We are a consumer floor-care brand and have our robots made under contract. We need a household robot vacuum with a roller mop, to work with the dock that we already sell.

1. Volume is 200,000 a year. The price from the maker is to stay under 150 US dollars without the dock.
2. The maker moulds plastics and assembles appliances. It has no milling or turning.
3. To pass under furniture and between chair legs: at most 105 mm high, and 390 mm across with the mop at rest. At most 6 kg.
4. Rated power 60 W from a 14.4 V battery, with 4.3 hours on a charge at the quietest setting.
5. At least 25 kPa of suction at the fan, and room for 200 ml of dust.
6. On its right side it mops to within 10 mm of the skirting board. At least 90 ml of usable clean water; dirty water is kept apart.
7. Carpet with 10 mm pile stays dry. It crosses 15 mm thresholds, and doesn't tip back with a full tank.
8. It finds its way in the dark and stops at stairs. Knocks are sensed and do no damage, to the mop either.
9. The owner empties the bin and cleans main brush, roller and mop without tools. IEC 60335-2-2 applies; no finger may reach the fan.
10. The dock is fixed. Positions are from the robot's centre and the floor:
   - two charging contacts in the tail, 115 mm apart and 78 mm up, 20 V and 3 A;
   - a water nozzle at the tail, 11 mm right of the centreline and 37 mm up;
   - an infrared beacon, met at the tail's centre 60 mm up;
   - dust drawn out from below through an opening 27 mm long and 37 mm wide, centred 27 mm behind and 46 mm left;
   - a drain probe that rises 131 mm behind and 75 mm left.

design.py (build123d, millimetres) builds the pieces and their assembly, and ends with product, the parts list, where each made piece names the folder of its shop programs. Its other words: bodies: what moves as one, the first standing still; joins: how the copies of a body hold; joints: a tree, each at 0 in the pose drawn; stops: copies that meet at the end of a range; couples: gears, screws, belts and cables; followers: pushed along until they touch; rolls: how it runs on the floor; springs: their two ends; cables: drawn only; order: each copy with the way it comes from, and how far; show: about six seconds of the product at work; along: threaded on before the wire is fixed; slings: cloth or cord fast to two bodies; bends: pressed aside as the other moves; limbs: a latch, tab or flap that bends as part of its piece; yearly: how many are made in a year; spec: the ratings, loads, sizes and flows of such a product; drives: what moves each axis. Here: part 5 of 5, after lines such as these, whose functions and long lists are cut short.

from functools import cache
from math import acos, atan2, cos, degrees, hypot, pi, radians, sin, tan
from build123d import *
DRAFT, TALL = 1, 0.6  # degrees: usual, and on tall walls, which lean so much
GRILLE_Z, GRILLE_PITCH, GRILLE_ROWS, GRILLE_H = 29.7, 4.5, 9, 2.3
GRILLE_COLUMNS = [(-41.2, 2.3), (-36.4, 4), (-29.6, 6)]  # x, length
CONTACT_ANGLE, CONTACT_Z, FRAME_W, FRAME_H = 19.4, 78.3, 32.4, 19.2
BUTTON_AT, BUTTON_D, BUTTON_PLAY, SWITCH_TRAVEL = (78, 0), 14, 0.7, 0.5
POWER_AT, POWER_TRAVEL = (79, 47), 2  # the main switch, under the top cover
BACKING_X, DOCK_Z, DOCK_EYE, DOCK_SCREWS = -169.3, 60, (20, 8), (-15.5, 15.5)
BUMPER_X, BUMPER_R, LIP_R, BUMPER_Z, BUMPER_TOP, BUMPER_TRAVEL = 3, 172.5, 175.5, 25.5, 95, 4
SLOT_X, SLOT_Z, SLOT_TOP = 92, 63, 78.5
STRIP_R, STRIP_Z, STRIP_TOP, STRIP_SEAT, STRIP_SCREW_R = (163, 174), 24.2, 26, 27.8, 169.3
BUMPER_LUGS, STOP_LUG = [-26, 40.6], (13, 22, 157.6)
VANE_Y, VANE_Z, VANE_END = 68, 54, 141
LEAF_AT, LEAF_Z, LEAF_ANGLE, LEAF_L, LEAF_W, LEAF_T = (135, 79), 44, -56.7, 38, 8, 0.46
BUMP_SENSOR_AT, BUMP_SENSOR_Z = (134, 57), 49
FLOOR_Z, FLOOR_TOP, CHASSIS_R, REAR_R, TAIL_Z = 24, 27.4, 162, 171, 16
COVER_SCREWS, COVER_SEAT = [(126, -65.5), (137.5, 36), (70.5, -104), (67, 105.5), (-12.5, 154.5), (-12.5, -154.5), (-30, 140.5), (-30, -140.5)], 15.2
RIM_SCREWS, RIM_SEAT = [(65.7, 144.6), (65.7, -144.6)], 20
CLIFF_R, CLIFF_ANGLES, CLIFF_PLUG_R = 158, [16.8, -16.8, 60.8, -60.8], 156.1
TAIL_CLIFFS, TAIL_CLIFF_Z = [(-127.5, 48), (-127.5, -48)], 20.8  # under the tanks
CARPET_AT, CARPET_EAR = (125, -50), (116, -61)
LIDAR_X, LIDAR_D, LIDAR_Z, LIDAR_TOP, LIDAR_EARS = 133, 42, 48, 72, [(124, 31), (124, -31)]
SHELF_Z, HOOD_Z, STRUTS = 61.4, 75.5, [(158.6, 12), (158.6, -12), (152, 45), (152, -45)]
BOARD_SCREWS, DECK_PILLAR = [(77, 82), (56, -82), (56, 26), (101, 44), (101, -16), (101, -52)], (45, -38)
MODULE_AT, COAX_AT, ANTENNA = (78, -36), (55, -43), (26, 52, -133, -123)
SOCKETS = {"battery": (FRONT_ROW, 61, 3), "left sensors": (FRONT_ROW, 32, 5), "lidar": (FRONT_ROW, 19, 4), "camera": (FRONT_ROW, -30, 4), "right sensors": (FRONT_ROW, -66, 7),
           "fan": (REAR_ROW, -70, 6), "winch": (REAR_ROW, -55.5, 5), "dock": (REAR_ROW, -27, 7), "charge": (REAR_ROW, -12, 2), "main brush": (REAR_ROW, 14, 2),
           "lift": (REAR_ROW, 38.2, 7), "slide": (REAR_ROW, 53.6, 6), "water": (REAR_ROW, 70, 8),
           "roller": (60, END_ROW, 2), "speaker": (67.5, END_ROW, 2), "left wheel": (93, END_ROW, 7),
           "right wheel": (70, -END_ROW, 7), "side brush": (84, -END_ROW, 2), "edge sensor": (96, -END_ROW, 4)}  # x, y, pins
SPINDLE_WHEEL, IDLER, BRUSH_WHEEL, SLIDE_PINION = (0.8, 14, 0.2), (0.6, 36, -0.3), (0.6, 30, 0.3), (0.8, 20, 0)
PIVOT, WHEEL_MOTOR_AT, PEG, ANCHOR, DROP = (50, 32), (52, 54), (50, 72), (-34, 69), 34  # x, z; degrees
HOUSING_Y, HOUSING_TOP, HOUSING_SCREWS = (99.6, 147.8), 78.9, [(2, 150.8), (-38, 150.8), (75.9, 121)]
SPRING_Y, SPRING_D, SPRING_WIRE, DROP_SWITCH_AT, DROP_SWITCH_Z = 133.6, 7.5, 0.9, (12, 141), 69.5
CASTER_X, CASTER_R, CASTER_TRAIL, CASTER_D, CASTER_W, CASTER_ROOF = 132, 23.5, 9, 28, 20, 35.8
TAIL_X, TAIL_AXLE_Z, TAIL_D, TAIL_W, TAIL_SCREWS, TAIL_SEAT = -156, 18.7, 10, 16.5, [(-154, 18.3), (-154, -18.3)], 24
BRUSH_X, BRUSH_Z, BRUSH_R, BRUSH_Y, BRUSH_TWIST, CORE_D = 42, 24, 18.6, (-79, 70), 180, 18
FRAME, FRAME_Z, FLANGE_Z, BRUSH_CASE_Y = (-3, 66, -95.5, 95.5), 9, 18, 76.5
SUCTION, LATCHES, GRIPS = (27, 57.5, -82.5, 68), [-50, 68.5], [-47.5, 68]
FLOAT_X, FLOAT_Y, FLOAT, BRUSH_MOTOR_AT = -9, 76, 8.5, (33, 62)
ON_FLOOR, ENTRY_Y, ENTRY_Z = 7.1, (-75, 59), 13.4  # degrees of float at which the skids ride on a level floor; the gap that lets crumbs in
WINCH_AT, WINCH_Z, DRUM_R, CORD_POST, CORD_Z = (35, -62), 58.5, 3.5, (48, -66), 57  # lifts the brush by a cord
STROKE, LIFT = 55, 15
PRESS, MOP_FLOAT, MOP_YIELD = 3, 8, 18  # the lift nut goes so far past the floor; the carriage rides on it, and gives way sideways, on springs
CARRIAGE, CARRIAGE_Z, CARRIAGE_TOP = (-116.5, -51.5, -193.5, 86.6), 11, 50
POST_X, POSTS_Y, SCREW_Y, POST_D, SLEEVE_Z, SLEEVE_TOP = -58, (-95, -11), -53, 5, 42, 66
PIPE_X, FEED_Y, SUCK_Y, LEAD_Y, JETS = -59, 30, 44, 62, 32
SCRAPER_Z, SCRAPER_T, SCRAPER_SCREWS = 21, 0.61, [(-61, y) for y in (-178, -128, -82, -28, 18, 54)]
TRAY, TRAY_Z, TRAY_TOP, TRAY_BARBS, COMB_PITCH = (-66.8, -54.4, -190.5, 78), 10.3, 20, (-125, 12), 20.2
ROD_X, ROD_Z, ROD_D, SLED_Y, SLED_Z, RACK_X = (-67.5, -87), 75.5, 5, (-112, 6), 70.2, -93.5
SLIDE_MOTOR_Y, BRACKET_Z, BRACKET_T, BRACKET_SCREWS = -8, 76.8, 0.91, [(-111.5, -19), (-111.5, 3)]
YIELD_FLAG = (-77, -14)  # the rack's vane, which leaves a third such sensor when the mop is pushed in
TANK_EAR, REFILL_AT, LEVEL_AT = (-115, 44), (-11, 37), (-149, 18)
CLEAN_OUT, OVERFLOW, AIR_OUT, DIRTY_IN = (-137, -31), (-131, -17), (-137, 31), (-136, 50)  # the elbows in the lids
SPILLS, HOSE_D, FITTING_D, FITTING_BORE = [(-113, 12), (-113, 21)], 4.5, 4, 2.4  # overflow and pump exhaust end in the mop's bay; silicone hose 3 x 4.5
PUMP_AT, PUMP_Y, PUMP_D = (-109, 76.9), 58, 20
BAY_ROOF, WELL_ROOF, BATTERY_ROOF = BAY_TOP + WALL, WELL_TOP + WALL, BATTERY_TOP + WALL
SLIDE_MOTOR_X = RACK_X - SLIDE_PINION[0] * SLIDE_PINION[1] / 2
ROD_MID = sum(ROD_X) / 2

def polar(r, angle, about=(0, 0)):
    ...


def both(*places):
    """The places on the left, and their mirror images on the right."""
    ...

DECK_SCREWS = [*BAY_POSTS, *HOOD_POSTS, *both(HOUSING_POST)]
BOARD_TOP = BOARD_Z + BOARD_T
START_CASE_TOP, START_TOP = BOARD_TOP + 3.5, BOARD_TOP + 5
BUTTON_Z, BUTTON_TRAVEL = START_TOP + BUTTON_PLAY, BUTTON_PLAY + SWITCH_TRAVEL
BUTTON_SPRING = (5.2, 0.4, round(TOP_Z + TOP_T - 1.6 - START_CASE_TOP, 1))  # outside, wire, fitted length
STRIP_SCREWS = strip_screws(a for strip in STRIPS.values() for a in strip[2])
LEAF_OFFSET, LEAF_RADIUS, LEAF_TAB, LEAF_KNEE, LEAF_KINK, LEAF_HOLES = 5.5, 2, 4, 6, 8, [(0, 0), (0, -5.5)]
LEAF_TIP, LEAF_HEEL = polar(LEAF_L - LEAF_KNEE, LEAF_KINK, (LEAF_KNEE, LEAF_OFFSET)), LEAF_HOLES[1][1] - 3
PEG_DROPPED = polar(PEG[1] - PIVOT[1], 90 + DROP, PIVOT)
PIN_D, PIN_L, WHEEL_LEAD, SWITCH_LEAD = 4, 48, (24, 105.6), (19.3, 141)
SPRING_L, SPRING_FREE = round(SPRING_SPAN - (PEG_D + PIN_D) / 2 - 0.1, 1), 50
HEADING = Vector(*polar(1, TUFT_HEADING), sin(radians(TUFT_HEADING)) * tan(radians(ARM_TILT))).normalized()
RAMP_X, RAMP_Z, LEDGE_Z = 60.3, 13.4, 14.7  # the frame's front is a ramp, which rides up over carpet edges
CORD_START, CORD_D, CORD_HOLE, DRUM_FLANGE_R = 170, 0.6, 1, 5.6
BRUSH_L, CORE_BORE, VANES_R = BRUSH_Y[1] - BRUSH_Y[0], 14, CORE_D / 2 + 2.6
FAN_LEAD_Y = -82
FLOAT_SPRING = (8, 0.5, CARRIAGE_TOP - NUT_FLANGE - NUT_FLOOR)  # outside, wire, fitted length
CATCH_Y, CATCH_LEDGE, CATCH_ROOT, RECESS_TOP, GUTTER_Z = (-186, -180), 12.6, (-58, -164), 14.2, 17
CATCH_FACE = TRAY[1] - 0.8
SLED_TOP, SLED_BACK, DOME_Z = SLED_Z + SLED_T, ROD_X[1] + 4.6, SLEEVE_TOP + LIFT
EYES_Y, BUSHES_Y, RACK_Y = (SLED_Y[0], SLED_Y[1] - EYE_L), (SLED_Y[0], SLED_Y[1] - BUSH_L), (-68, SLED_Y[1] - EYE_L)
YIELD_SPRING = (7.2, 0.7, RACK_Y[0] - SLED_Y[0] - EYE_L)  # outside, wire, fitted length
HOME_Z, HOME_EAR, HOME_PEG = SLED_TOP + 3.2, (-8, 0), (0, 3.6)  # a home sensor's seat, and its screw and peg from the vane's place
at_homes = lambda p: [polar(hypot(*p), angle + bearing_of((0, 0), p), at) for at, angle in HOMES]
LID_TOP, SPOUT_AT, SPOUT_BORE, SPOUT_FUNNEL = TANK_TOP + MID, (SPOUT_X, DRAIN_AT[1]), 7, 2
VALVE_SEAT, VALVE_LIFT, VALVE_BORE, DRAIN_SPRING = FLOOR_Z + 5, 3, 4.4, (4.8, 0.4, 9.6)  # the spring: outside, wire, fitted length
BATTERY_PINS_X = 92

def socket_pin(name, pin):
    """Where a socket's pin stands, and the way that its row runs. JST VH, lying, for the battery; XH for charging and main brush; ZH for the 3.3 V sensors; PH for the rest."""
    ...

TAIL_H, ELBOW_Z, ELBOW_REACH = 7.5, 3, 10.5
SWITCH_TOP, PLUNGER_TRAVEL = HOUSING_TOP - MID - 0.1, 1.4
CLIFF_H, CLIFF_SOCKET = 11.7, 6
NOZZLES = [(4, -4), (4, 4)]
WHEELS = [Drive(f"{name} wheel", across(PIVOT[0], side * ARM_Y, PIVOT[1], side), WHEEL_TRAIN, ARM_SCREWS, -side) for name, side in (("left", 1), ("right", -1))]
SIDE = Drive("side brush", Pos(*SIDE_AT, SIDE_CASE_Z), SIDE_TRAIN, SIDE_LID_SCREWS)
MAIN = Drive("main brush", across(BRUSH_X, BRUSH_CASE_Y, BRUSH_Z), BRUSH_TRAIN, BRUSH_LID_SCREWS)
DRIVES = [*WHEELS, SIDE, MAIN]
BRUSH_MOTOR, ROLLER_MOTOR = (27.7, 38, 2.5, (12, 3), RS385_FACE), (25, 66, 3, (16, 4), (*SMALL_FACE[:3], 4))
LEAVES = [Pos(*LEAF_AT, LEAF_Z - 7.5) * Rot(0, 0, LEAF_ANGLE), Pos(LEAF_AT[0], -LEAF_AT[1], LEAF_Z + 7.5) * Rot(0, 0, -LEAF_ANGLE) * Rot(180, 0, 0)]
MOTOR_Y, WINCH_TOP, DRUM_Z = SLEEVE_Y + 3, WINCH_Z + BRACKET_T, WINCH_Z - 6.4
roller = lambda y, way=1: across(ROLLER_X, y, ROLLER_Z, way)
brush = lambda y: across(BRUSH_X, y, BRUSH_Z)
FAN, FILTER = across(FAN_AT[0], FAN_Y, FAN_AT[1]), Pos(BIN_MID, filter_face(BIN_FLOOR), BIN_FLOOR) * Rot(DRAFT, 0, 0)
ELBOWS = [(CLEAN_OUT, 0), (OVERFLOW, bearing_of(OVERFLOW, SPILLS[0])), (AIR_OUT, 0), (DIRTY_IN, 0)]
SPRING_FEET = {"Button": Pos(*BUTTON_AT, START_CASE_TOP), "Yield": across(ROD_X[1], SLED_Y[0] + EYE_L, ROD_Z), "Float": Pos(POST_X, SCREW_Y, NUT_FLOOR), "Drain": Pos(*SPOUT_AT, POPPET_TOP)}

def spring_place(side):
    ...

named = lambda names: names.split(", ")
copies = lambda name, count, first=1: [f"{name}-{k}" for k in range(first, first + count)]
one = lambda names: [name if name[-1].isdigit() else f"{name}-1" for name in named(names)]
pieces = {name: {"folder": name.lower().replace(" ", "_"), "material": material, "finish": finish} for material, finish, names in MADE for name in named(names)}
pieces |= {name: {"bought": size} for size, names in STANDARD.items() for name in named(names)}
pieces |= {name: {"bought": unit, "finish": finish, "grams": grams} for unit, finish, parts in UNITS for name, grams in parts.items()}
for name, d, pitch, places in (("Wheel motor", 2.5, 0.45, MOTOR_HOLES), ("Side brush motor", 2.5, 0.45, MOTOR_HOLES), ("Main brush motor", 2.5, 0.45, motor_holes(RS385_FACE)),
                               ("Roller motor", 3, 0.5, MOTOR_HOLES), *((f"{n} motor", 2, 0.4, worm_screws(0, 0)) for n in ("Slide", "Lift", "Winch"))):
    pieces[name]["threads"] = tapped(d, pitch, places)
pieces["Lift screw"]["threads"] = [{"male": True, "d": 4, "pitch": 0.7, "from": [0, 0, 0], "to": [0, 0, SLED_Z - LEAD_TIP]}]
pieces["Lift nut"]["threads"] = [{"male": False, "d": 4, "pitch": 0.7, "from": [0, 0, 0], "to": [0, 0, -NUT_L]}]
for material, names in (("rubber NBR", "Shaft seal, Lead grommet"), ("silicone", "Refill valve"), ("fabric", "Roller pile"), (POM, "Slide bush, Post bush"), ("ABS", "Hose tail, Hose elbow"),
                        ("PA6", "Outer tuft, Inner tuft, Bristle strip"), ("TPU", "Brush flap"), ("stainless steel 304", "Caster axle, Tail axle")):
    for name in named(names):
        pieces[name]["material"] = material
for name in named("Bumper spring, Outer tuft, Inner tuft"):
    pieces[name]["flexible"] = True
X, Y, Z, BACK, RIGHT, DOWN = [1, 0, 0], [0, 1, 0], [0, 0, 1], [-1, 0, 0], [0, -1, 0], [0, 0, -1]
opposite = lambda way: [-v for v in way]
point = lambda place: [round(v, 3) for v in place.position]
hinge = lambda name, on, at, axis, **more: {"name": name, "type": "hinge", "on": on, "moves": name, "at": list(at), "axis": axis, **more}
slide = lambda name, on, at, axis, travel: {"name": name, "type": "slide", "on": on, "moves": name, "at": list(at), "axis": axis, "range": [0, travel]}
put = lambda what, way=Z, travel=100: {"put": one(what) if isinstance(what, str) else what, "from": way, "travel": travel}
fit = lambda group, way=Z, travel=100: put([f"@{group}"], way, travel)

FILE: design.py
aside = lambda group, first, *steps: {"group": group, "steps": [{"put": [first] if first[0] == "@" else one(first)}, *steps]}

CORD_R = DRUM_R + CORD_D / 2
CORD_OFF, CORD_KNOT = Vector(*polar(CORD_R, -90, WINCH_AT), DRUM_Z + 3.6), Vector(*CORD_POST, CORD_Z)
CORD_OUT = (Vertex(CORD_KNOT).rotate(Axis((FLOAT_X, 0, FLANGE_Z), Y), FLOAT).center() - CORD_OFF).length - (CORD_KNOT - CORD_OFF).length
WINCH_TURN = round(degrees(CORD_OUT / CORD_R))
bodies = {
    "frame": ["Chassis-1"],
    "bumper": one("Bumper, Front strip, Left strip, Right strip, Short strip, Camera window") + copies("Strip screw", len(STRIP_SCREWS)),
    "caster": one("Caster fork, Caster stem, Caster clip, Caster axle"), "caster wheel": ["Caster wheel-1"], "tail wheel": ["Tail wheel-1"],
    "side brush": one("Brush spindle, Side brush hub, Side brush arm, Outer tuft, Inner tuft, Side brush screw"),
    "brush float": one("Brush chamber, Brush gear case, Brush gear lid, Main brush motor, Brush bearing outer, Brush end cap, Brush cover, Brush lip")
                   + copies("Brush case screw", 2) + copies("Felt pad", 3) + copies("Felt strip", 2),
    "main brush": one("Brush gear, Brush bearing inner, Brush core, Brush vanes, Brush drive plug, Brush idle plug, Brush axle") + copies("Brush flap", 2) + copies("Bristle strip", 2),
    "mop slide": ["Slide rack-1"], "slide pinion": one("Slide pinion, Slide motor shaft"), "brush lift": one("Winch drum, Winch motor shaft"),
    "mop yield": one("Sled, Lift motor, Home sensor-3, Home sensor screw-3") + copies("Slide bush", 4) + [copy for name in named("Lift motor screw, Lift post, Home sensor, Home sensor screw") for copy in copies(name, 2)],
    "mop lift": ["Lift nut-1"], "lift screw": ["Lift screw-1"],
    "mop float": one("Carriage, Nut cap, Rinse manifold, Scraper, Drip tray, Tray strainer, Release button, Rear catch, Edge pad, Corner pad, Motor sleeve, Hinge knuckle, Lead grommet, "
                     "Collar bearing inner, Hinge cover, Hinge screw, Roller motor, Shaft seal, Roller bearing outer, Roller end cover, Bearing cap")
                 + copies("Scraper screw", len(SCRAPER_SCREWS)) + [copy for name in named("Roller motor screw, Nut cap screw, Hose tail, Post bush") for copy in copies(name, 2)],
    "roller": one("Roller tube, Roller pile, Roller plug, Roller socket, Roller coupling, Roller motor shaft, Roller bearing inner, Roller collar, Collar bearing outer"),
    "button": ["Button-1"], "start switch": ["Start switch plunger-1"], "power switch": ["Power switch knob-1"], "drain": ["Drain poppet-1"], "fan": ["Fan impeller-1"], "lidar": ["Lidar head-1"],
}
joints = [
    slide("bumper", "frame", (STOP_LUG[1], 0, STRIP_Z), BACK, BUMPER_TRAVEL),
    hinge("caster", "frame", (CASTER_X, 0, CASTER_ROOF), Z),
    hinge("caster wheel", "caster", (CASTER_X - CASTER_TRAIL, 0, CASTER_D / 2), Y),
    hinge("tail wheel", "frame", (TAIL_X, 0, TAIL_AXLE_Z), Y),
    hinge("brush float", "frame", (FLOAT_X, 0, FLANGE_Z), Y, range=[0, FLOAT]),
    hinge("brush lift", "frame", (*WINCH_AT, WINCH_Z), Z, range=[0, WINCH_TURN]),
    slide("mop slide", "frame", (ROD_X[1], sum(RACK_Y) / 2, ROD_Z), Y, STROKE),
    slide("mop yield", "mop slide", (ROD_MID, SCREW_Y, ROD_Z), Y, MOP_YIELD),
    hinge("slide pinion", "frame", (SLIDE_MOTOR_X, SLIDE_MOTOR_Y, BRACKET_Z), Z),
    slide("mop lift", "mop yield", (POST_X, SCREW_Y, CARRIAGE_TOP), Z, LIFT) | {"range": [-PRESS, LIFT]},
    slide("mop float", "mop lift", (POST_X, SCREW_Y, CARRIAGE_TOP), Z, MOP_FLOAT),
    hinge("lift screw", "mop yield", (POST_X, SCREW_Y, SLED_TOP), Z),
    hinge("roller", "mop float", point(roller(MOTOR_Y)), Y),
    hinge("fan", "frame", point(FAN * Pos(0, 0, -20)), Y),
    slide("button", "frame", (*BUTTON_AT, BUTTON_Z), DOWN, BUTTON_TRAVEL),
    slide("start switch", "frame", (*BUTTON_AT, START_CASE_TOP), DOWN, SWITCH_TRAVEL),
    slide("power switch", "frame", (*POWER_AT, BOARD_TOP + 3), Y, POWER_TRAVEL) | {"holds_by": one("Power switch, Power switch knob")},
    slide("drain", "frame", (*SPOUT_AT, VALVE_SEAT), Z, VALVE_LIFT),
    hinge("lidar", "frame", (LIDAR_X, 0, SLOT_Z - 4), Z),
]
stops = [
    {"joint": "bumper", "at": 0, "between": one("Left strip, Chassis")}, {"joint": "bumper", "at": BUMPER_TRAVEL, "between": one("Left strip, Chassis")},
    {"joint": "brush float", "at": 0, "between": one("Brush chamber, Chassis")}, {"joint": "brush float", "at": FLOAT, "between": one("Brush chamber, Bottom cover")},
    {"joint": "button", "at": 0, "between": one("Button, Upper shell")}, {"joint": "button", "at": BUTTON_TRAVEL, "between": one("Button, Main board")},
    *({"joint": "power switch", "at": end, "between": one("Power switch knob, Power switch")} for end in (0, POWER_TRAVEL)),
    {"joint": "drain", "at": 0, "between": one("Drain poppet, Drain valve")}, {"joint": "drain", "at": VALVE_LIFT, "between": one("Drain poppet, Dirty tank lid")},
    *({"joint": "mop yield", "at": end, "between": one("Sled, Slide rack")} for end in (0, MOP_YIELD)),
    {"joint": "mop float", "at": 0, "between": one("Nut cap, Lift nut")}, {"joint": "mop float", "at": MOP_FLOAT, "between": one("Carriage, Lift nut")},
    {"joint": "mop slide", "at": 0, "between": one("Sled, Chassis")}, {"joint": "mop slide", "at": STROKE, "between": one("Sled, Chassis")},
    {"joint": "mop lift", "at": -PRESS, "between": one("Carriage, Lift post")}, {"joint": "mop lift", "at": LIFT, "between": one("Carriage, Sled")},
]
followers = [{"joint": "start switch", "between": one("Start switch plunger, Button"), "toward": -1}]
couples = [
    {"follows": "brush float", "drive": "brush lift", "ratio": FLOAT / WINCH_TURN, "cable": True},  # the cord only lifts; paid out, it lets the chamber float
    {"follows": "slide pinion", "drive": "mop slide", "ratio": degrees(2 / (SLIDE_PINION[0] * SLIDE_PINION[1])), "between": one("Slide pinion, Slide rack")},
    {"follows": "lift screw", "drive": "mop lift", "ratio": -360 / 0.7, "between": one("Lift screw, Lift nut")},
]
springs = [{"copy": f"Bumper spring-{n}", "from": ["frame", point(p * Pos(0, 0, LEAF_T / 2))], "to": ["bumper", point(p * Pos(*polar(LEAF_T / 2, 90 + LEAF_KINK, LEAF_TIP), 7.5))]} for n, p in enumerate(LEAVES, 1)]
springs += [{"copy": f"{name} spring-1", "from": [foot, point(SPRING_FEET[name])], "to": [head, point(SPRING_FEET[name] * Pos(0, 0, sizes[2]))]} for name, sizes, foot, head in (
    ("Button", BUTTON_SPRING, "frame", "button"), ("Yield", YIELD_SPRING, "mop yield", "mop slide"), ("Float", FLOAT_SPRING, "mop float", "mop lift"), ("Drain", DRAIN_SPRING, "drain", "frame"))]

joins = [[*one(pair), how] for how, pairs in {
    "press": ["Caster stem, Caster fork", "Caster axle, Caster fork", "Tail axle, Tail bracket", "Brush bearing outer, Brush gear case",
              "Brush bearing inner, Brush gear", "Slide pinion, Slide motor shaft", "Winch drum, Winch motor shaft", "Lift post-1, Sled", "Lift post-2, Sled",
              "Release button, Drip tray", "Lead grommet, Hinge knuckle", "Collar bearing inner, Hinge knuckle", "Collar bearing outer, Roller collar", "Roller collar, Roller tube",
              *(f"{bush}, Sled" for bush in copies("Slide bush", 4)), *(f"{bush}, Carriage" for bush in copies("Post bush", 2)),
              "Roller coupling, Roller motor shaft", "Shaft seal, Motor sleeve", "Roller bearing outer, Roller end cover", "Roller bearing inner, Roller plug",
              "Bearing cap, Roller end cover", "Drain valve, Dirty tank", "Refill port, Clean tank", "Fan mount, Fan", "Fan guard, Fan mount",
              "Pump sleeve-1, Air pump", "Pump sleeve-2, Water pump", *(f"{s}, Lidar shelf" for s in copies("Strut", len(STRUTS)))],
    "glue": ["Camera window, Bumper", "Edge window, Chassis", "Battery pad, Bottom cover", "Silencer foam, Right wheel housing", "Inlet gasket, Suction duct", "Port gasket, Chassis",
             "Fan gasket, Fan mount", "Filter gasket, Filter", "Lid gasket, Bin lid", "Flap plate, Bin flap",
             "Bin flap, Dust bin",  # along its rear edge only: it bends open at the dock
             "Brush lip, Brush cover", "Edge pad, Carriage", "Corner pad, Carriage", "Heat sink, Compute module",
             "Outer tuft, Side brush arm", "Inner tuft, Side brush arm", "Brush drive plug, Brush core", "Brush idle plug, Brush core", "Roller pile, Roller tube",
             "Brush axle, Brush drive plug", "Brush axle, Brush idle plug", "Level sensor-1, Dirty tank lid", "Level sensor-2, Clean tank lid", "Antenna, Right wheel housing",
             *(f"{tail}, Carriage" for tail in copies("Hose tail", 2)), *(f"Hose elbow-{n}, {tank} tank lid" for n, tank in enumerate(("Clean", "Clean", "Dirty", "Dirty"), 1)),
             "Rear catch, Carriage",
             "Roller plug, Roller tube", "Roller socket, Roller tube", "Hinge knuckle, Motor sleeve",
             *(f"{c}, Brush cover" for c in copies("Felt pad", 3) + copies("Felt strip", 2)),
             *(f"{c}, Upper shell" for c in copies("Shell magnet", 3)), *(f"{c}, Top cover" for c in copies("Cover magnet", 3)),
             *(f"Charging contact-{n}, Contact frame-{n}" for n in (1, 2)), *(f"Contact frame-{n}, Rear panel" for n in (1, 2))],
    "weld": ["Rinse manifold, Carriage", "Clean tank lid, Clean tank", "Dirty tank lid, Dirty tank"],
    "solder": ["Start switch, Main board", "Power switch, Main board", "Compute module, Main board"],
    "snap": ["Side brush arm, Side brush hub", "Brush cover, Brush chamber", "Bin lid, Dust bin", "Drip tray, Carriage", "Roller end cover, Carriage"],
    "rests": ["Tray strainer, Drip tray"],
    "magnet": [f"Cover magnet-{n}, Shell magnet-{n}" for n in (1, 2, 3)],
    "overmould": ["Brush vanes, Brush core", "Tyre-1, Wheel hub-1", "Tyre-2, Wheel hub-2"],
}.items() for pair in pairs]


def gearing(n, carrier, case, lid, motor, shaft, middle, output, bearing=()):
    """Lists the bodies, hinges and meshes of the nth drive, and returns the steps that build its gear case."""
    drive, first, pinion = DRIVES[n - 1], f"First gear-{n}", "Brush pinion-1" if DRIVES[n - 1] is MAIN else f"Motor pinion-{n}"
    names = [f"{drive.name} {part}" for part in ("rotor", "first gear", "middle gear")] + [drive.name]
    pins, motor_screws = copies("Gear pin", 2, 2 * n - 1), copies("Motor screw", 2, 2 * n - 1)
    lid_screws = copies("Lid screw", len(drive.screws), 1 + sum(len(d.screws) for d in DRIVES[:n - 1]))
    gears, axis = [pinion, first, middle, output], Z if drive is SIDE else Y
    bodies[carrier] += pins + motor_screws + lid_screws
    bodies.update({names[0]: [shaft, pinion], names[1]: [first], names[2]: [middle]})
    joints.extend(hinge(names[k], carrier, point(drive.gear(k)), axis) for k in (3, 2, 1, 0))
    couples.extend({"follows": names[k], "drive": names[k + 1], "ratio": -wheel[1] / small[1], "between": gears[k:k + 2]} for k, (small, wheel) in enumerate(drive.train.meshes))
    joins.append([pinion, shaft, "press"])
    out = drive.out
    return aside(drive.name, case, *([put(list(bearing), out, 30)] if bearing else []), put([motor, shaft], opposite(out), 30), put(motor_screws, out, 30), put([pinion], out, 30),
                 put(pins, out, 30), put([output], out, 50), put([first], out, 30), put([middle], out, 30), put([lid], out, 30), put(lid_screws, out, 30))


def wheel_module(n, side):
    drive, hand = WHEELS[n - 1], ("Left", "Right")[n - 1]
    arm, housing, own = f"{drive.name} arm", f"{hand} wheel housing-1", lambda names: [f"{name}-{n}" for name in named(names)]
    case, lid, pivot, anchor = one(f"{hand} wheel arm, {hand} arm lid, Wheel pin-{n}, Wheel pin-{n + 2}")
    bodies[arm], bodies[drive.name] = [case, lid, *own("Wheel motor, Wheel bearing outer")], own("Axle gear, Wheel bearing inner, Wheel hub, Tyre, Hub screw")
    joints.append(hinge(arm, "frame", point(drive.frame), RIGHT, range=[0, DROP], holds_by="load", lifted=True))
    switch = f"{drive.name} switch"
    bodies[switch] = own("Drop switch plunger")
    joints.append(slide(switch, "frame", (DROP_SWITCH_AT[0] + 8, side * DROP_SWITCH_AT[1], PEG_DROPPED[1]), BACK, PLUNGER_TRAVEL))
    followers.append({"joint": switch, "between": [*bodies[switch], case], "toward": -1})
    stops.extend({"joint": arm, "at": angle, "between": [case, housing]} for angle in (0, DROP))
    springs.append({"copy": f"Wheel spring-{n}", "from": ["frame", point(spring_place(side))], "to": [arm, point(spring_place(side) * Pos(0, 0, SPRING_L))]})
    joins.extend([*pair, "press"] for pair in ((*own("Wheel bearing outer"), case), own("Wheel bearing inner, Axle gear"), (pivot, housing), (anchor, housing)))
    case_steps = gearing(n, arm, case, lid, *own("Wheel motor, Wheel motor shaft, Second gear, Axle gear"), own("Wheel bearing inner, Wheel bearing outer"))
    inward = opposite(drive.out)
    case_steps["steps"] += [fit(f"wheel {n}", inward, 40), put(own("Hub screw"), inward, 30)]
    # The spring hangs slack on its anchor until the pivot is in; then it is hooked on the arm through the housing's window.
    return [aside(f"wheel {n}", f"Wheel hub-{n}", put(own("Tyre"), inward, 30)), case_steps, aside(f"{drive.name} module", housing, put(own("Drop switch, Drop switch plunger"), DOWN, 60), put(own("Switch screw"), DOWN, 60), put([anchor], drive.out, 60),
                              put(own("Wheel spring"), DOWN, 60), fit(drive.name, DOWN, 70), put([pivot], drive.out, 60)),
            fit(f"{drive.name} module"), put(copies("Housing screw", 3, 3 * n - 2), DOWN, 40)]


side_drive = gearing(3, "frame", *one("Side brush case, Side brush lid, Side brush motor, Side brush motor shaft, Second gear-3, Brush spindle"))
main_drive = gearing(4, "brush float", *one("Brush gear case, Brush gear lid, Main brush motor, Main brush motor shaft, Idler gear, Brush gear"), one("Brush bearing inner, Brush bearing outer"))
tuft_way, contact_ways = [round(v, 4) for v in HEADING], [[round(v, 4) for v in (*polar(-1, side * CONTACT_ANGLE), 0)] for side in (-1, 1)]
filter_way = [0, -round(tan(radians(DRAFT)), 4), 1]
order = [
    {"put": ["Chassis-1"]},
    aside("caster", "Caster fork", put("Caster stem", DOWN, 45), put("Caster wheel", DOWN, 40), put("Caster axle", Y, 40)), fit("caster", DOWN, 50), put("Caster clip", BACK, 10),
    aside("tail wheel", "Tail bracket", put("Tail wheel", DOWN, 20), put("Tail axle", Y, 30)), fit("tail wheel"), put(copies("Tail screw", 2), DOWN, 30),
    put("Carpet sensor, Speaker, Edge sensor, Camera, Left bumper sensor, Right bumper sensor, Port gasket"),
    put(copies("Ear screw", 3) + copies("Camera screw", 2) + copies("Bumper sensor screw", 2)), put("Edge window", RIGHT, 30),
    put(copies("Bumper spring", 2)), put(copies("Spring screw", 4)), put("Lidar base, Lidar head"), put(copies("Lidar screw", 2)),
    put("Counterweight"), put(copies("Weight washer", 2)), put(copies("Weight screw", 2)),
    # mop
    aside("sled", "Sled", put(copies("Slide bush", 2), RIGHT, 20), put(copies("Slide bush", 2, 3), Y, 20), put("Lift motor, Lift screw", Z, 50), put(copies("Lift motor screw", 2), DOWN, 20),
          put(copies("Home sensor", 2), Z, 20), put(copies("Home sensor screw", 2), Z, 20), put("Slide rack", BACK, 20), put("Yield spring", Z, 20), put(copies("Guide rod", 2), Y, 220),
          put("Home sensor-3", Z, 20), put("Home sensor screw-3", Z, 20)),  # lowered over the rack's vane
    fit("sled"), put(copies("Rod clamp", 2)), put(copies("Clamp screw", 2)),
    aside("slide drive", "Motor bracket-1", put("Slide motor, Slide motor shaft", Z, 20), put(copies("Slide motor screw", 2), DOWN, 20), put("Slide pinion", DOWN, 20)),
    fit("slide drive"), put(copies("Bracket screw", 2)),
    aside("end cover", "Roller end cover", put("Roller bearing inner, Roller bearing outer", RIGHT, 20), put("Bearing cap", RIGHT, 10)),
    aside("roller", "Roller tube", {"put": ["Roller pile-1"], "in_place": "wound"}, put("Roller socket", Y, 110), put("Roller plug", RIGHT, 20), fit("end cover", RIGHT, 20)),
    aside("collar", "Roller collar", put("Collar bearing inner, Collar bearing outer", RIGHT, 10)),
    aside("knuckle", "Hinge knuckle", put("Lead grommet", RIGHT, 20), fit("collar", Y, 20)),
    aside("roller drive", "Motor sleeve", put("Roller motor, Roller motor shaft", Y, 110), put("Shaft seal", RIGHT, 20), put(copies("Roller motor screw", 2), RIGHT, 20),
          put("Roller coupling", RIGHT, 20), fit("knuckle", Y, 20), fit("roller", RIGHT, 120)),
    aside("carriage", "Carriage", put("Rinse manifold", DOWN, 50), put("Post bush-1", DOWN, 50), put("Post bush-2", Z, 20),
          put(copies("Hose tail", 2), Z, 20), put("Float spring", Z, 30), put("Lift nut", Z, 20), put("Nut cap", Z, 20),
          put(copies("Nut cap screw", 2), Z, 20), fit("roller drive", DOWN, 40),
          put("Hinge cover", DOWN, 20), put("Hinge screw", DOWN, 20), put("Rear catch", DOWN, 20), put("Edge pad", RIGHT, 20), put("Corner pad", RIGHT, 20)),
    fit("carriage", DOWN, 70), put(copies("Lift post", 2), DOWN, 80), put("Scraper", DOWN, 30), put(copies("Scraper screw", len(SCRAPER_SCREWS)), DOWN, 30),
    # water and air
    aside("clean tank", "Clean tank", put("Clean tank lid", Z, 60), put("Level sensor-2, Hose elbow-1, Hose elbow-2", Z, 30), put("Refill valve", BACK, 10)),
    aside("dirty tank", "Dirty tank", put("Dirty tank lid", Z, 60), put("Level sensor-1, Hose elbow-3, Hose elbow-4", Z, 30)),
    put(copies("Cliff window", 2, 5)), put(copies("Tail cliff sensor", 2)),
    fit("clean tank"), fit("dirty tank"), put(copies("Tank screw", 2)), put("Drain spring", DOWN, 30), put("Drain poppet", DOWN, 30), put("Drain valve", DOWN, 30),
    *(step for n, name, way in ((1, "Air pump", Y), (2, "Water pump", RIGHT)) for step in (aside(f"pump {n}", name, put(f"Pump sleeve-{n}", way, 50)), fit(f"pump {n}"))),
    aside("fan mount", "Fan mount", put("Fan guard", RIGHT, 40)),
    aside("fan", "Fan, Fan impeller", fit("fan mount", Y, 50), put("Fan gasket", Y, 10)), fit("fan"),
    # all that comes from below but is hooked or plugged from above goes in while the top is open
    main_drive, aside("brush chamber", "Brush chamber", fit("main brush", Y, 60), put(copies("Brush case screw", 2), Y, 30)), fit("brush chamber", DOWN, 80),
    put("Pivot retainer", DOWN, 20), put(copies("Retainer screw", 2), DOWN, 20), put(copies("Cliff sensor", 4), DOWN, 70), put(copies("Cliff window", 4), DOWN, 30),
    put("Duct boot"), aside("duct", "Suction duct", put("Inlet gasket", BACK, 10)), fit("duct"), put(copies("Duct screw", 2)),
    aside("winch", "Motor bracket-2", put("Winch motor, Winch motor shaft", Z, 20), put(copies("Winch motor screw", 2), DOWN, 20), put("Winch drum", DOWN, 20)),
    fit("winch"), put(copies("Bracket screw", 2, 3)),
    # drives
    *wheel_module(1, 1), *wheel_module(2, -1), put("Silencer foam, Antenna"), put("Exhaust duct"), put(copies("Exhaust screw", 2)),
    side_drive, fit("side brush"), put(copies("Side case screw", 2)),
    # electronics and covers
    put("Lidar shelf"), put(copies("Shelf screw", 2) + copies("Strut", len(STRUTS))), put("Lidar hood"), put(copies("Hood screw", 2)),
    aside("board", "Main board", put("Start switch, Start switch plunger", Z, 20), put("Power switch, Power switch knob", Z, 20), put("Compute module", Z, 20), put("Heat sink", Z, 20)),
    fit("board"), put(copies("Board screw", len(BOARD_SCREWS))), put("Button spring"), put("Button"),
    aside("rear panel", "Rear panel", put("Refill port", X, 20), put("Dock sensor", X, 20), put(copies("Dock sensor screw", 2), X, 20),
          *(step for n, way in enumerate(contact_ways, 1) for step in (put(f"Contact frame-{n}", Z, 30), put(f"Charging contact-{n}", way, 20)))),
    fit("rear panel", BACK, 40), put(copies("Panel screw", 2)),
    aside("shell", "Upper shell", put(copies("Shell magnet", 3), Z, 20)), fit("shell"), put(copies("Deck screw", len(DECK_SCREWS))), put(copies("Tower screw", 2), DOWN),
    aside("bumper", "Bumper", put("Camera window", BACK, 20)), fit("bumper", X, 190),
    put("Front strip, Left strip, Right strip, Short strip", DOWN, 30), put(copies("Strip screw", len(STRIP_SCREWS)), DOWN, 30),
    # underside
    put("Battery", DOWN, 70),
    aside("bottom cover", "Bottom cover", put("Battery pad", Z, 20)), fit("bottom cover", DOWN, 50), put(copies("Cover screw", len(COVER_SCREWS + RIM_SCREWS)), DOWN, 30),
    # what the user takes out
    aside("brush", "Brush core", put("Brush vanes", Y, 160),  # the strips are fed along their grooves
          *(put(strip, RIGHT, 150) | {"lead": BRUSH_L * 360 / BRUSH_TWIST, "at": point(brush(0))} for strip in copies("Brush flap", 2) + copies("Bristle strip", 2)),
          put("Brush drive plug", Y, 20), put("Brush idle plug", RIGHT, 20), put("Brush axle", RIGHT, 160), put("Brush end cap", RIGHT, 20)),
    {"put": ["@brush"], "turn": {"at": point(brush(BRUSH_Y[1] - 0.5)), "axis": X, "angle": 6.5}, "path": [[0, -4, -0.45], [0, 0, -45]]},
    aside("brush cover", "Brush cover", put(["Brush lip-1", *copies("Felt pad", 3), *copies("Felt strip", 2)], DOWN, 10)),
    {"put": ["@brush cover"], "turn": {"at": [FRAME[1] - 2, 0, LEDGE_Z], "axis": Y, "angle": -8}, "path": [[-1.9, 0, 0.1], [0, 0, -30]]},
    aside("side brush head", "Side brush arm", put("Outer tuft, Inner tuft", tuft_way, 20), put("Side brush hub", BACK, 30)), fit("side brush head", DOWN, 50), put("Side brush screw", DOWN, 20),
    aside("tray", "Drip tray", put("Release button", DOWN, 10), put("Tray strainer", Z, 20)), fit("tray", DOWN, 30),
    aside("filter", "Filter", put("Filter gasket", RIGHT, 10)), aside("bin lid", "Bin lid", put("Lid gasket", DOWN, 20)),
    aside("bin", "Dust bin", put("Bin flap", DOWN, 10), put("Flap plate", DOWN, 10), fit("filter", filter_way, 60), put("Filter screen", filter_way, 60), fit("bin lid", Z, 20)), fit("bin"),
    aside("top cover", "Top cover", put(copies("Cover magnet", 3), DOWN, 10)), fit("top cover", Z, 20),
]


def route(d, finish, *corners):
    """A cable or hose from corner to corner, with round bends; a fourth entry names the body that carries that corner."""
    places, through = [Vector(c[:3]) for c in corners], []
    ways = [(b - a).normalized() for a, b in zip(places, places[1:])]
    for k, (corner, place) in enumerate(zip(corners, places)):
        before, after = ways[max(k - 1, 0)], ways[min(k, len(ways) - 1)]
        reach = 3.2 * d * tan(radians(before.get_angle(after)) / 2)
        for way, back in ((before, -reach), (after, reach))[:1 + (reach > 0.2)]:
            through.append([corner[3] if len(corner) > 3 else "frame", [round(v, 2) for v in place + way * back], [round(v, 3) for v in way]])
    return {"d": d, "finish": finish, "through": through}


LOOM_Z = 85  # the height at which the harness runs under the deck


def lead(socket, pins, *corners, d=1, colours=("red", "black")):
    """Cores that rise from a socket's pins to the loom's height, and run on side by side."""
    last, cores = (Vector(corners[-1][:3]) - Vector(corners[-2][:3])).normalized(), []
    for k, (pin, colour) in enumerate(zip(pins, colours)):
        x, y, _ = socket_pin(socket, pin)
        shift = Vector(1, 1, 1) * 0.72 * d * (k - (len(pins) - 1) / 2)
        shifts = [*[shift] * (len(corners) - 1), shift - last * shift.dot(last)]
        cores.append(route(d, f"{colour} rubber", (x, y, BOARD_TOP), (x, y, LOOM_Z + shift.Z), *((*(Vector(c[:3]) + s), *c[3:]) for c, s in zip(corners, shifts))))
    return cores


drop = lambda x, y, z: [(x, y, LOOM_Z), (x, y, z)]
ahead = lambda y, z=55: drop(112, y, z)
ROOF_LOOM, LID_LOOM = BAY_ROOF + 1.7, 86  # the leads to the tail lie on the bay's roof, under the hoses' loops, and then over the tanks
astern = lambda lane: [(40, 104, LOOM_Z), (10, lane, LOOM_Z), (-44, lane, LOOM_Z), (-52, lane, ROOF_LOOM)]
to_tail = lambda lane: [*astern(lane), (-106, lane, ROOF_LOOM), (-119.5, 112, LID_LOOM), (-119.8, 97, LID_LOOM), (-149, 55, LID_LOOM)]
to_sled = lambda *more: [(26, 98, LOOM_Z), (-49.4, 98, LID_LOOM), (-49.4, -58, LID_LOOM), (POST_X, -58, LID_LOOM), *((*p, "mop yield") for p in more)]  # a rolling loop
cliff_at = lambda angle: polar(CLIFF_PLUG_R, angle)
CLIFF_TOP = FLOOR_Z + CLIFF_H + CLIFF_SOCKET
NOZZLE_X, NOZZLE_Y, (LOW_NOZZLE, HIGH_NOZZLE) = PUMP_AT[0] + 4, PUMP_Y - 6.7, (PUMP_AT[1] + v for _, v in NOZZLES)
HOSE_Z = LID_TOP + ELBOW_Z
on_tail = lambda y, z: [(PIPE_X, y, z), (PIPE_X, y, CARRIAGE_TOP + TAIL_H, "mop float")]
on_elbow = lambda n: (*polar(ELBOW_REACH, ELBOWS[n][1], ELBOWS[n][0]), HOSE_Z)
hose = lambda *corners: route(HOSE_D, "clear", *corners)

# Rails: 14.4 V, 10 A from the battery through a JST VH plug, fuse F1 and a MOSFET that the main switch turns on; 20 V, 3 A from the dock's contacts through a blocking diode
#   into the MAX1873T charger (2.9 A, then 16.8 V); 5 V, 2 A from the step-down converter (computing module, lidar, camera, carpet sensor, speaker amplifier);
#   3.3 V, 0.3 A from the regulator (controller, encoders, other sensors).
# Wheel, side brush, main brush, roller, slide, lift and winch motors: one DRV8870 bridge each, limited to 0.5 to 3 A; sockets "left wheel", "right wheel",
#   "side brush", "main brush", "roller", "slide", "lift" and "winch". Their encoders, the winch's potentiometer, the mop's three light barriers and the drop switches reach
#   the controller through the same sockets. It reads the shunts of both brushes and of the roller, and stops one that is jammed.
# Fan: its own driver on the 14.4 V rail, with a speed input and a tacho line, socket "fan". Pumps: a MOSFET each behind a resettable fuse, socket "water", with both level sensors.
# Cliff, bumper, carpet, edge and dock sensors: controller inputs, sockets "left sensors", "right sensors", "edge sensor", "dock". Lidar (UART), camera (USB) and antenna: their own sockets.
# Where one socket serves several units, its loom branches, and each branch has a plug at its unit.
# There is no stop button: the drop switches, the start button and the watchdog stop the drives, and the main switch cuts the supply.
looms = [
    [route(d, f"{colour} rubber", (BATTERY_PINS_X + 4, y, BOARD_TOP + 4.5), (112, y, BOARD_TOP + 4.5), (112, y, 19.5), (98, y, 19.5), (98, y, 26))
     for pin, (colour, d) in enumerate((("red", 2), ("white", 1), ("black", 2)), 1) for y in [socket_pin("battery", pin)[1]]],
    lead("charge", [1], *to_tail(124), (-156, 47, LID_LOOM), (-162.5, 48.3, CONTACT_Z + 5), d=1.4, colours=["red"]),
    lead("charge", [2], *to_tail(125.5), (-158, 18, LID_LOOM), (-158, -18, LID_LOOM), (-155, -44, LID_LOOM), (-162.5, -48.3, CONTACT_Z + 5), d=1.4, colours=["black"]),
    lead("dock", (1, 2), *to_tail(127), (-160, 20, LID_LOOM), (-167, 0, LID_LOOM), (-167, 0, DOCK_Z + 5)),
    *(lead("dock", (1, 2), *to_tail(127), (-147.5, 3, LID_LOOM), (-147.5, 3, 28.5), (-147.5, y, 28.5), (x - 4.4, y, 28.5)) for x, y in TAIL_CLIFFS),  # down between the tanks
    [route(1.1, "black rubber", (*COAX_AT, BOARD_TOP + 1.2), (*COAX_AT, 81), (47, -50, 81), (44, -112, 81), (44, ANTENNA[3] - 2, HOUSING_TOP + 0.8))],
    *(cable for drive, s in zip(WHEELS, (1, -1)) for cable in (
        lead(drive.name, (1, 2), (SOCKETS[drive.name][0] - s * 5, s * 94, LOOM_Z), *drop(WHEEL_LEAD[0], s * WHEEL_LEAD[1], 70), (44, s * WHEEL_LEAD[1], 60, f"{drive.name} arm")),
        lead(drive.name, (7, 6), (SOCKETS[drive.name][0] - 8, s * 135, LOOM_Z), *drop(SWITCH_LEAD[0], s * SWITCH_LEAD[1], SWITCH_TOP)))),
    lead("side brush", (1, 2), *drop(77, -108.6, 33), (81.7, -100.7, 33)),
    lead("main brush", (1, 2), *drop(33, 21.5, 65), (BRUSH_MOTOR_AT[0], 35.5, 65, "brush float")),
    lead("winch", (1, 2), *drop(WINCH_AT[0], WINCH_AT[1] - 28, WINCH_TOP + 10.3)),
    lead("fan", (2, 3), (24, FAN_LEAD_Y, 83.6), (-10, FAN_LEAD_Y, 83.6), (-10, FAN_LEAD_Y, 71.8), d=1.4),
    lead("lift", (1, 2), *to_sled((POST_X, SCREW_Y + 28.5, LID_LOOM + 0.8), (POST_X, SCREW_Y + 28.5, SLED_TOP + 10.3))),
    *(lead("lift", (pin, 5), *to_sled((POST_X, -36, LID_LOOM), (x, -36, LID_LOOM), (x, y, LID_LOOM), (*at, HOME_Z + 6)))
      for pin, at, (x, y) in zip((6, 7), at_homes((-3.7, 0)), ((-77, -84), (-67, -66)))),
    lead("slide", (6, 4), *to_sled((POST_X, -36, LID_LOOM), (YIELD_FLAG[0], -36, LID_LOOM), (YIELD_FLAG[0], -19, LID_LOOM), (*at_homes((-3.7, 0))[2], HOME_Z + 6))),
    lead("slide", (1, 2), *astern(122.5), (-94.5, 122.5, ROOF_LOOM), (-94.5, 58, ROOF_LOOM), (-99, 34, 83), (SLIDE_MOTOR_X, SLIDE_MOTOR_Y + 31, 83)),
    lead("roller", (1, 2), (26, 101, LOOM_Z), (-49.4, 101, 82), (-49.4, 89, 78), (POST_X, 78, 71),
         *((*p, "mop float") for p in ((POST_X, LEAD_Y, 58), (POST_X, LEAD_Y, 38), (-63, 78, 30), (-78.5, 78, 24), (-82.6, 72.5, 24), (-82.6, MOTOR_Y + ROLLER_MOTOR[1] + 4, 24)))),
    lead("water", (1, 2), *to_tail(126), (-157, 18, LID_LOOM), (-157, -18, LID_LOOM), (-149, -55, LID_LOOM), (-119.8, -97, LID_LOOM), (-119, -116, 80), (PUMP_AT[0], -116, PUMP_AT[1]), (PUMP_AT[0], -PUMP_Y - 48, PUMP_AT[1])),
    lead("water", (3, 4), *astern(123), (PUMP_AT[0], 123, ROOF_LOOM), (PUMP_AT[0], 113, PUMP_AT[1]), (PUMP_AT[0], PUMP_Y + 48, PUMP_AT[1])),
    *(lead("water", (pin, 8), *to_tail(124.5), (LEVEL_AT[0], y + 4, LID_LOOM + 0.6), (LEVEL_AT[0], y, LID_TOP + 2)) for pin, (_, y) in zip((6, 7), both(LEVEL_AT))),
    lead("speaker", (1, 2), (44, 104, LOOM_Z), *drop(-33, 159, 63)),
    lead("edge sensor", (1, 2), (80, -128, LOOM_Z), *drop(30, -152, 60)),
    lead("lidar", (1, 2), *ahead(19), (*polar(LIDAR_D / 2 - 0.5, 125, (LIDAR_X, 0)), 55)),
    lead("camera", (1, 4), *ahead(-24), (154.3, -24, 55)),
    *(cable for socket, s in (("left sensors", 1), ("right sensors", -1)) for cable in (
        lead(socket, (1, 2), *ahead(SOCKETS[socket][1] - 2 * s), (128, s * 44, 55), (*cliff_at(s * CLIFF_ANGLES[0]), 55), (*cliff_at(s * CLIFF_ANGLES[0]), CLIFF_TOP)),
        lead(socket, (1, 2), *ahead(SOCKETS[socket][1], 57.5 + s), (124, s * VANE_Y, 57.5), (BUMP_SENSOR_AT[0], s * VANE_Y, 57.5)),
        lead(socket, (1, 2), (84, s * 72, LOOM_Z), *drop(*cliff_at(s * CLIFF_ANGLES[2]), CLIFF_TOP)))),
    lead("right sensors", (3, 2), *ahead(-61, 50), (*CARPET_AT, 50), (*CARPET_AT, 35)),
]
cables = [
    *(core for loom in looms for core in loom),
    # Clean water: tank, pump, rinse manifold; the surplus of a refill runs into the bay.
    hose(on_elbow(0), (-118, CLEAN_OUT[1], HOSE_Z), (NOZZLE_X, -38, LOW_NOZZLE), (NOZZLE_X, -NOZZLE_Y, LOW_NOZZLE)),
    hose((NOZZLE_X, -NOZZLE_Y, HIGH_NOZZLE), (NOZZLE_X, -43, HIGH_NOZZLE), (-86.5, -24, HOSE_Z), (-86.5, 96, HOSE_Z), (-57, 96, 81.5), *on_tail(FEED_Y, 81.5)),
    hose(on_elbow(1), (*SPILLS[0], HOSE_Z), (*SPILLS[0], 56)),
    # Waste water: tray, tank; air: tank, pump, bay. The carriage's two loops roll 35 further when it is in and up, where the roof is free.
    hose(on_elbow(3), (-92, DIRTY_IN[1], HOSE_Z + 0.4), (-92, 106, HOSE_Z), (PIPE_X, 106, 76), *on_tail(SUCK_Y, 76)),
    hose(on_elbow(2), (NOZZLE_X, AIR_OUT[1], 84), (NOZZLE_X, NOZZLE_Y, HIGH_NOZZLE)),
    hose((NOZZLE_X, NOZZLE_Y, LOW_NOZZLE), (NOZZLE_X, 46, LOW_NOZZLE), (*SPILLS[1], 79), (*SPILLS[1], 56)),
    # The brush's cord comes with a ferrule. It is threaded through the drum's flange and the chamber's post, and crimped to a loop with the chamber up.
    {"d": CORD_D, "finish": "white plastic", "through": [*(["brush lift", [*polar(CORD_R, a, WINCH_AT), DRUM_Z + z], [*polar(1, a + 90), 0]] for a, z in ((CORD_START, 1.9), (CORD_START + 20, 2.3))),
                                                         ["frame", list(CORD_OFF), X], ["brush float", list(CORD_KNOT), X]]},
]

product = {
    "name": "Robot vacuum with roller mop",
    "yearly": 200000,
    "pieces": pieces, "bodies": bodies, "joins": joins, "joints": joints, "stops": stops, "couples": couples, "followers": followers, "springs": springs, "cables": cables, "order": order,
    "limbs": [{"name": "tray latch", "of": "Release button-1", "box": [[TRAY[0], TRAY[2], TRAY_Z - 2], [CARRIAGE[1], CATCH_ROOT[1] - 5, RECESS_TOP]],
               "at": [CATCH_FACE - 0.8, CATCH_ROOT[1] - 5, CATCH_LEDGE], "axis": DOWN, "range": [0, 5.5]}],
    "slings": [["Duct boot-1", "frame", "brush float"]],  # a rolling fold, which never goes taut
    "bends": [one(f"{tuft} tuft, Brush {part}") for tuft in ("Outer", "Inner") for part in ("chamber", "cover")]
             + [[tuft, strip] for tuft in one("Outer tuft, Inner tuft") for strip in copies("Brush flap", 2) + copies("Bristle strip", 2)],
    "rolls": {"along": X, "wheels": [["left wheel", "Tyre-1"], ["right wheel", "Tyre-2"], ["caster wheel", "Caster wheel-1"]]},
    "drives": [
        *({"joint": d.name, "by": [f"Wheel motor-{n}", f"Wheel motor shaft-{n}"], "rated": 0.35, "peak": 1.1, "speed": 480} for n, d in enumerate(WHEELS, 1)),
        {"joint": "side brush", "by": one("Side brush motor, Side brush motor shaft"), "rated": 0.04, "peak": 0.15, "speed": 1200},
        {"joint": "main brush", "by": one("Main brush motor, Main brush motor shaft"), "rated": 0.08, "peak": 0.17, "speed": 7200},
        {"joint": "roller", "by": one("Roller motor, Roller motor shaft"), "rated": 0.3, "peak": 0.9, "speed": 1320},
        {"joint": "mop slide", "by": one("Slide motor, Slide motor shaft"), "rated": 15, "peak": 36, "speed": 27},
        {"joint": "mop lift", "by": one("Lift motor, Lift screw"), "rated": 20, "peak": 45, "speed": 10},
        {"joint": "brush lift", "by": one("Winch motor, Winch motor shaft"), "rated": 0.15, "peak": 0.35, "speed": 190},
        {"joint": "fan", "by": one("Fan, Fan impeller"), "rated": 0.006, "peak": 0.012, "speed": 360000},
        {"joint": "lidar", "by": one("Lidar base, Lidar head"), "rated": 0.002, "peak": 0.005, "speed": 2160},
    ],
    "show": [
        {"move": {"mop lift": LIFT, "brush lift": round(WINCH_TURN * ON_FLOOR / FLOAT)}, "seconds": 1.5},
        {"move": {"mop slide": STROKE}, "seconds": 2.1},
        {"move": {"roll": 200, "side brush": 720, "main brush": 1080, "lidar": 720, "fan": 1440}, "seconds": 1.5, "steady": True},
        {"move": {"mop slide": 0, "mop lift": 0}, "seconds": 2.1},
        {"move": {"roll": 450, "side brush": 1800, "main brush": 2520, "lidar": 1800, "fan": 3600, "roller": -1080}, "seconds": 2, "steady": True},
    ],
    "spec": {"size": [353, None, 95], "grams": 5300, "volts": 14.4, "watts": 60, "run_hours": 4.3,
             "flows": [{"of": "air", "in": [SUCTION[0] + 1.5, 0, FRAME_Z + 1], "out": [GRILLE_COLUMNS[2][0], -170, GRILLE_Z + 4 * GRILLE_PITCH]}]},
}
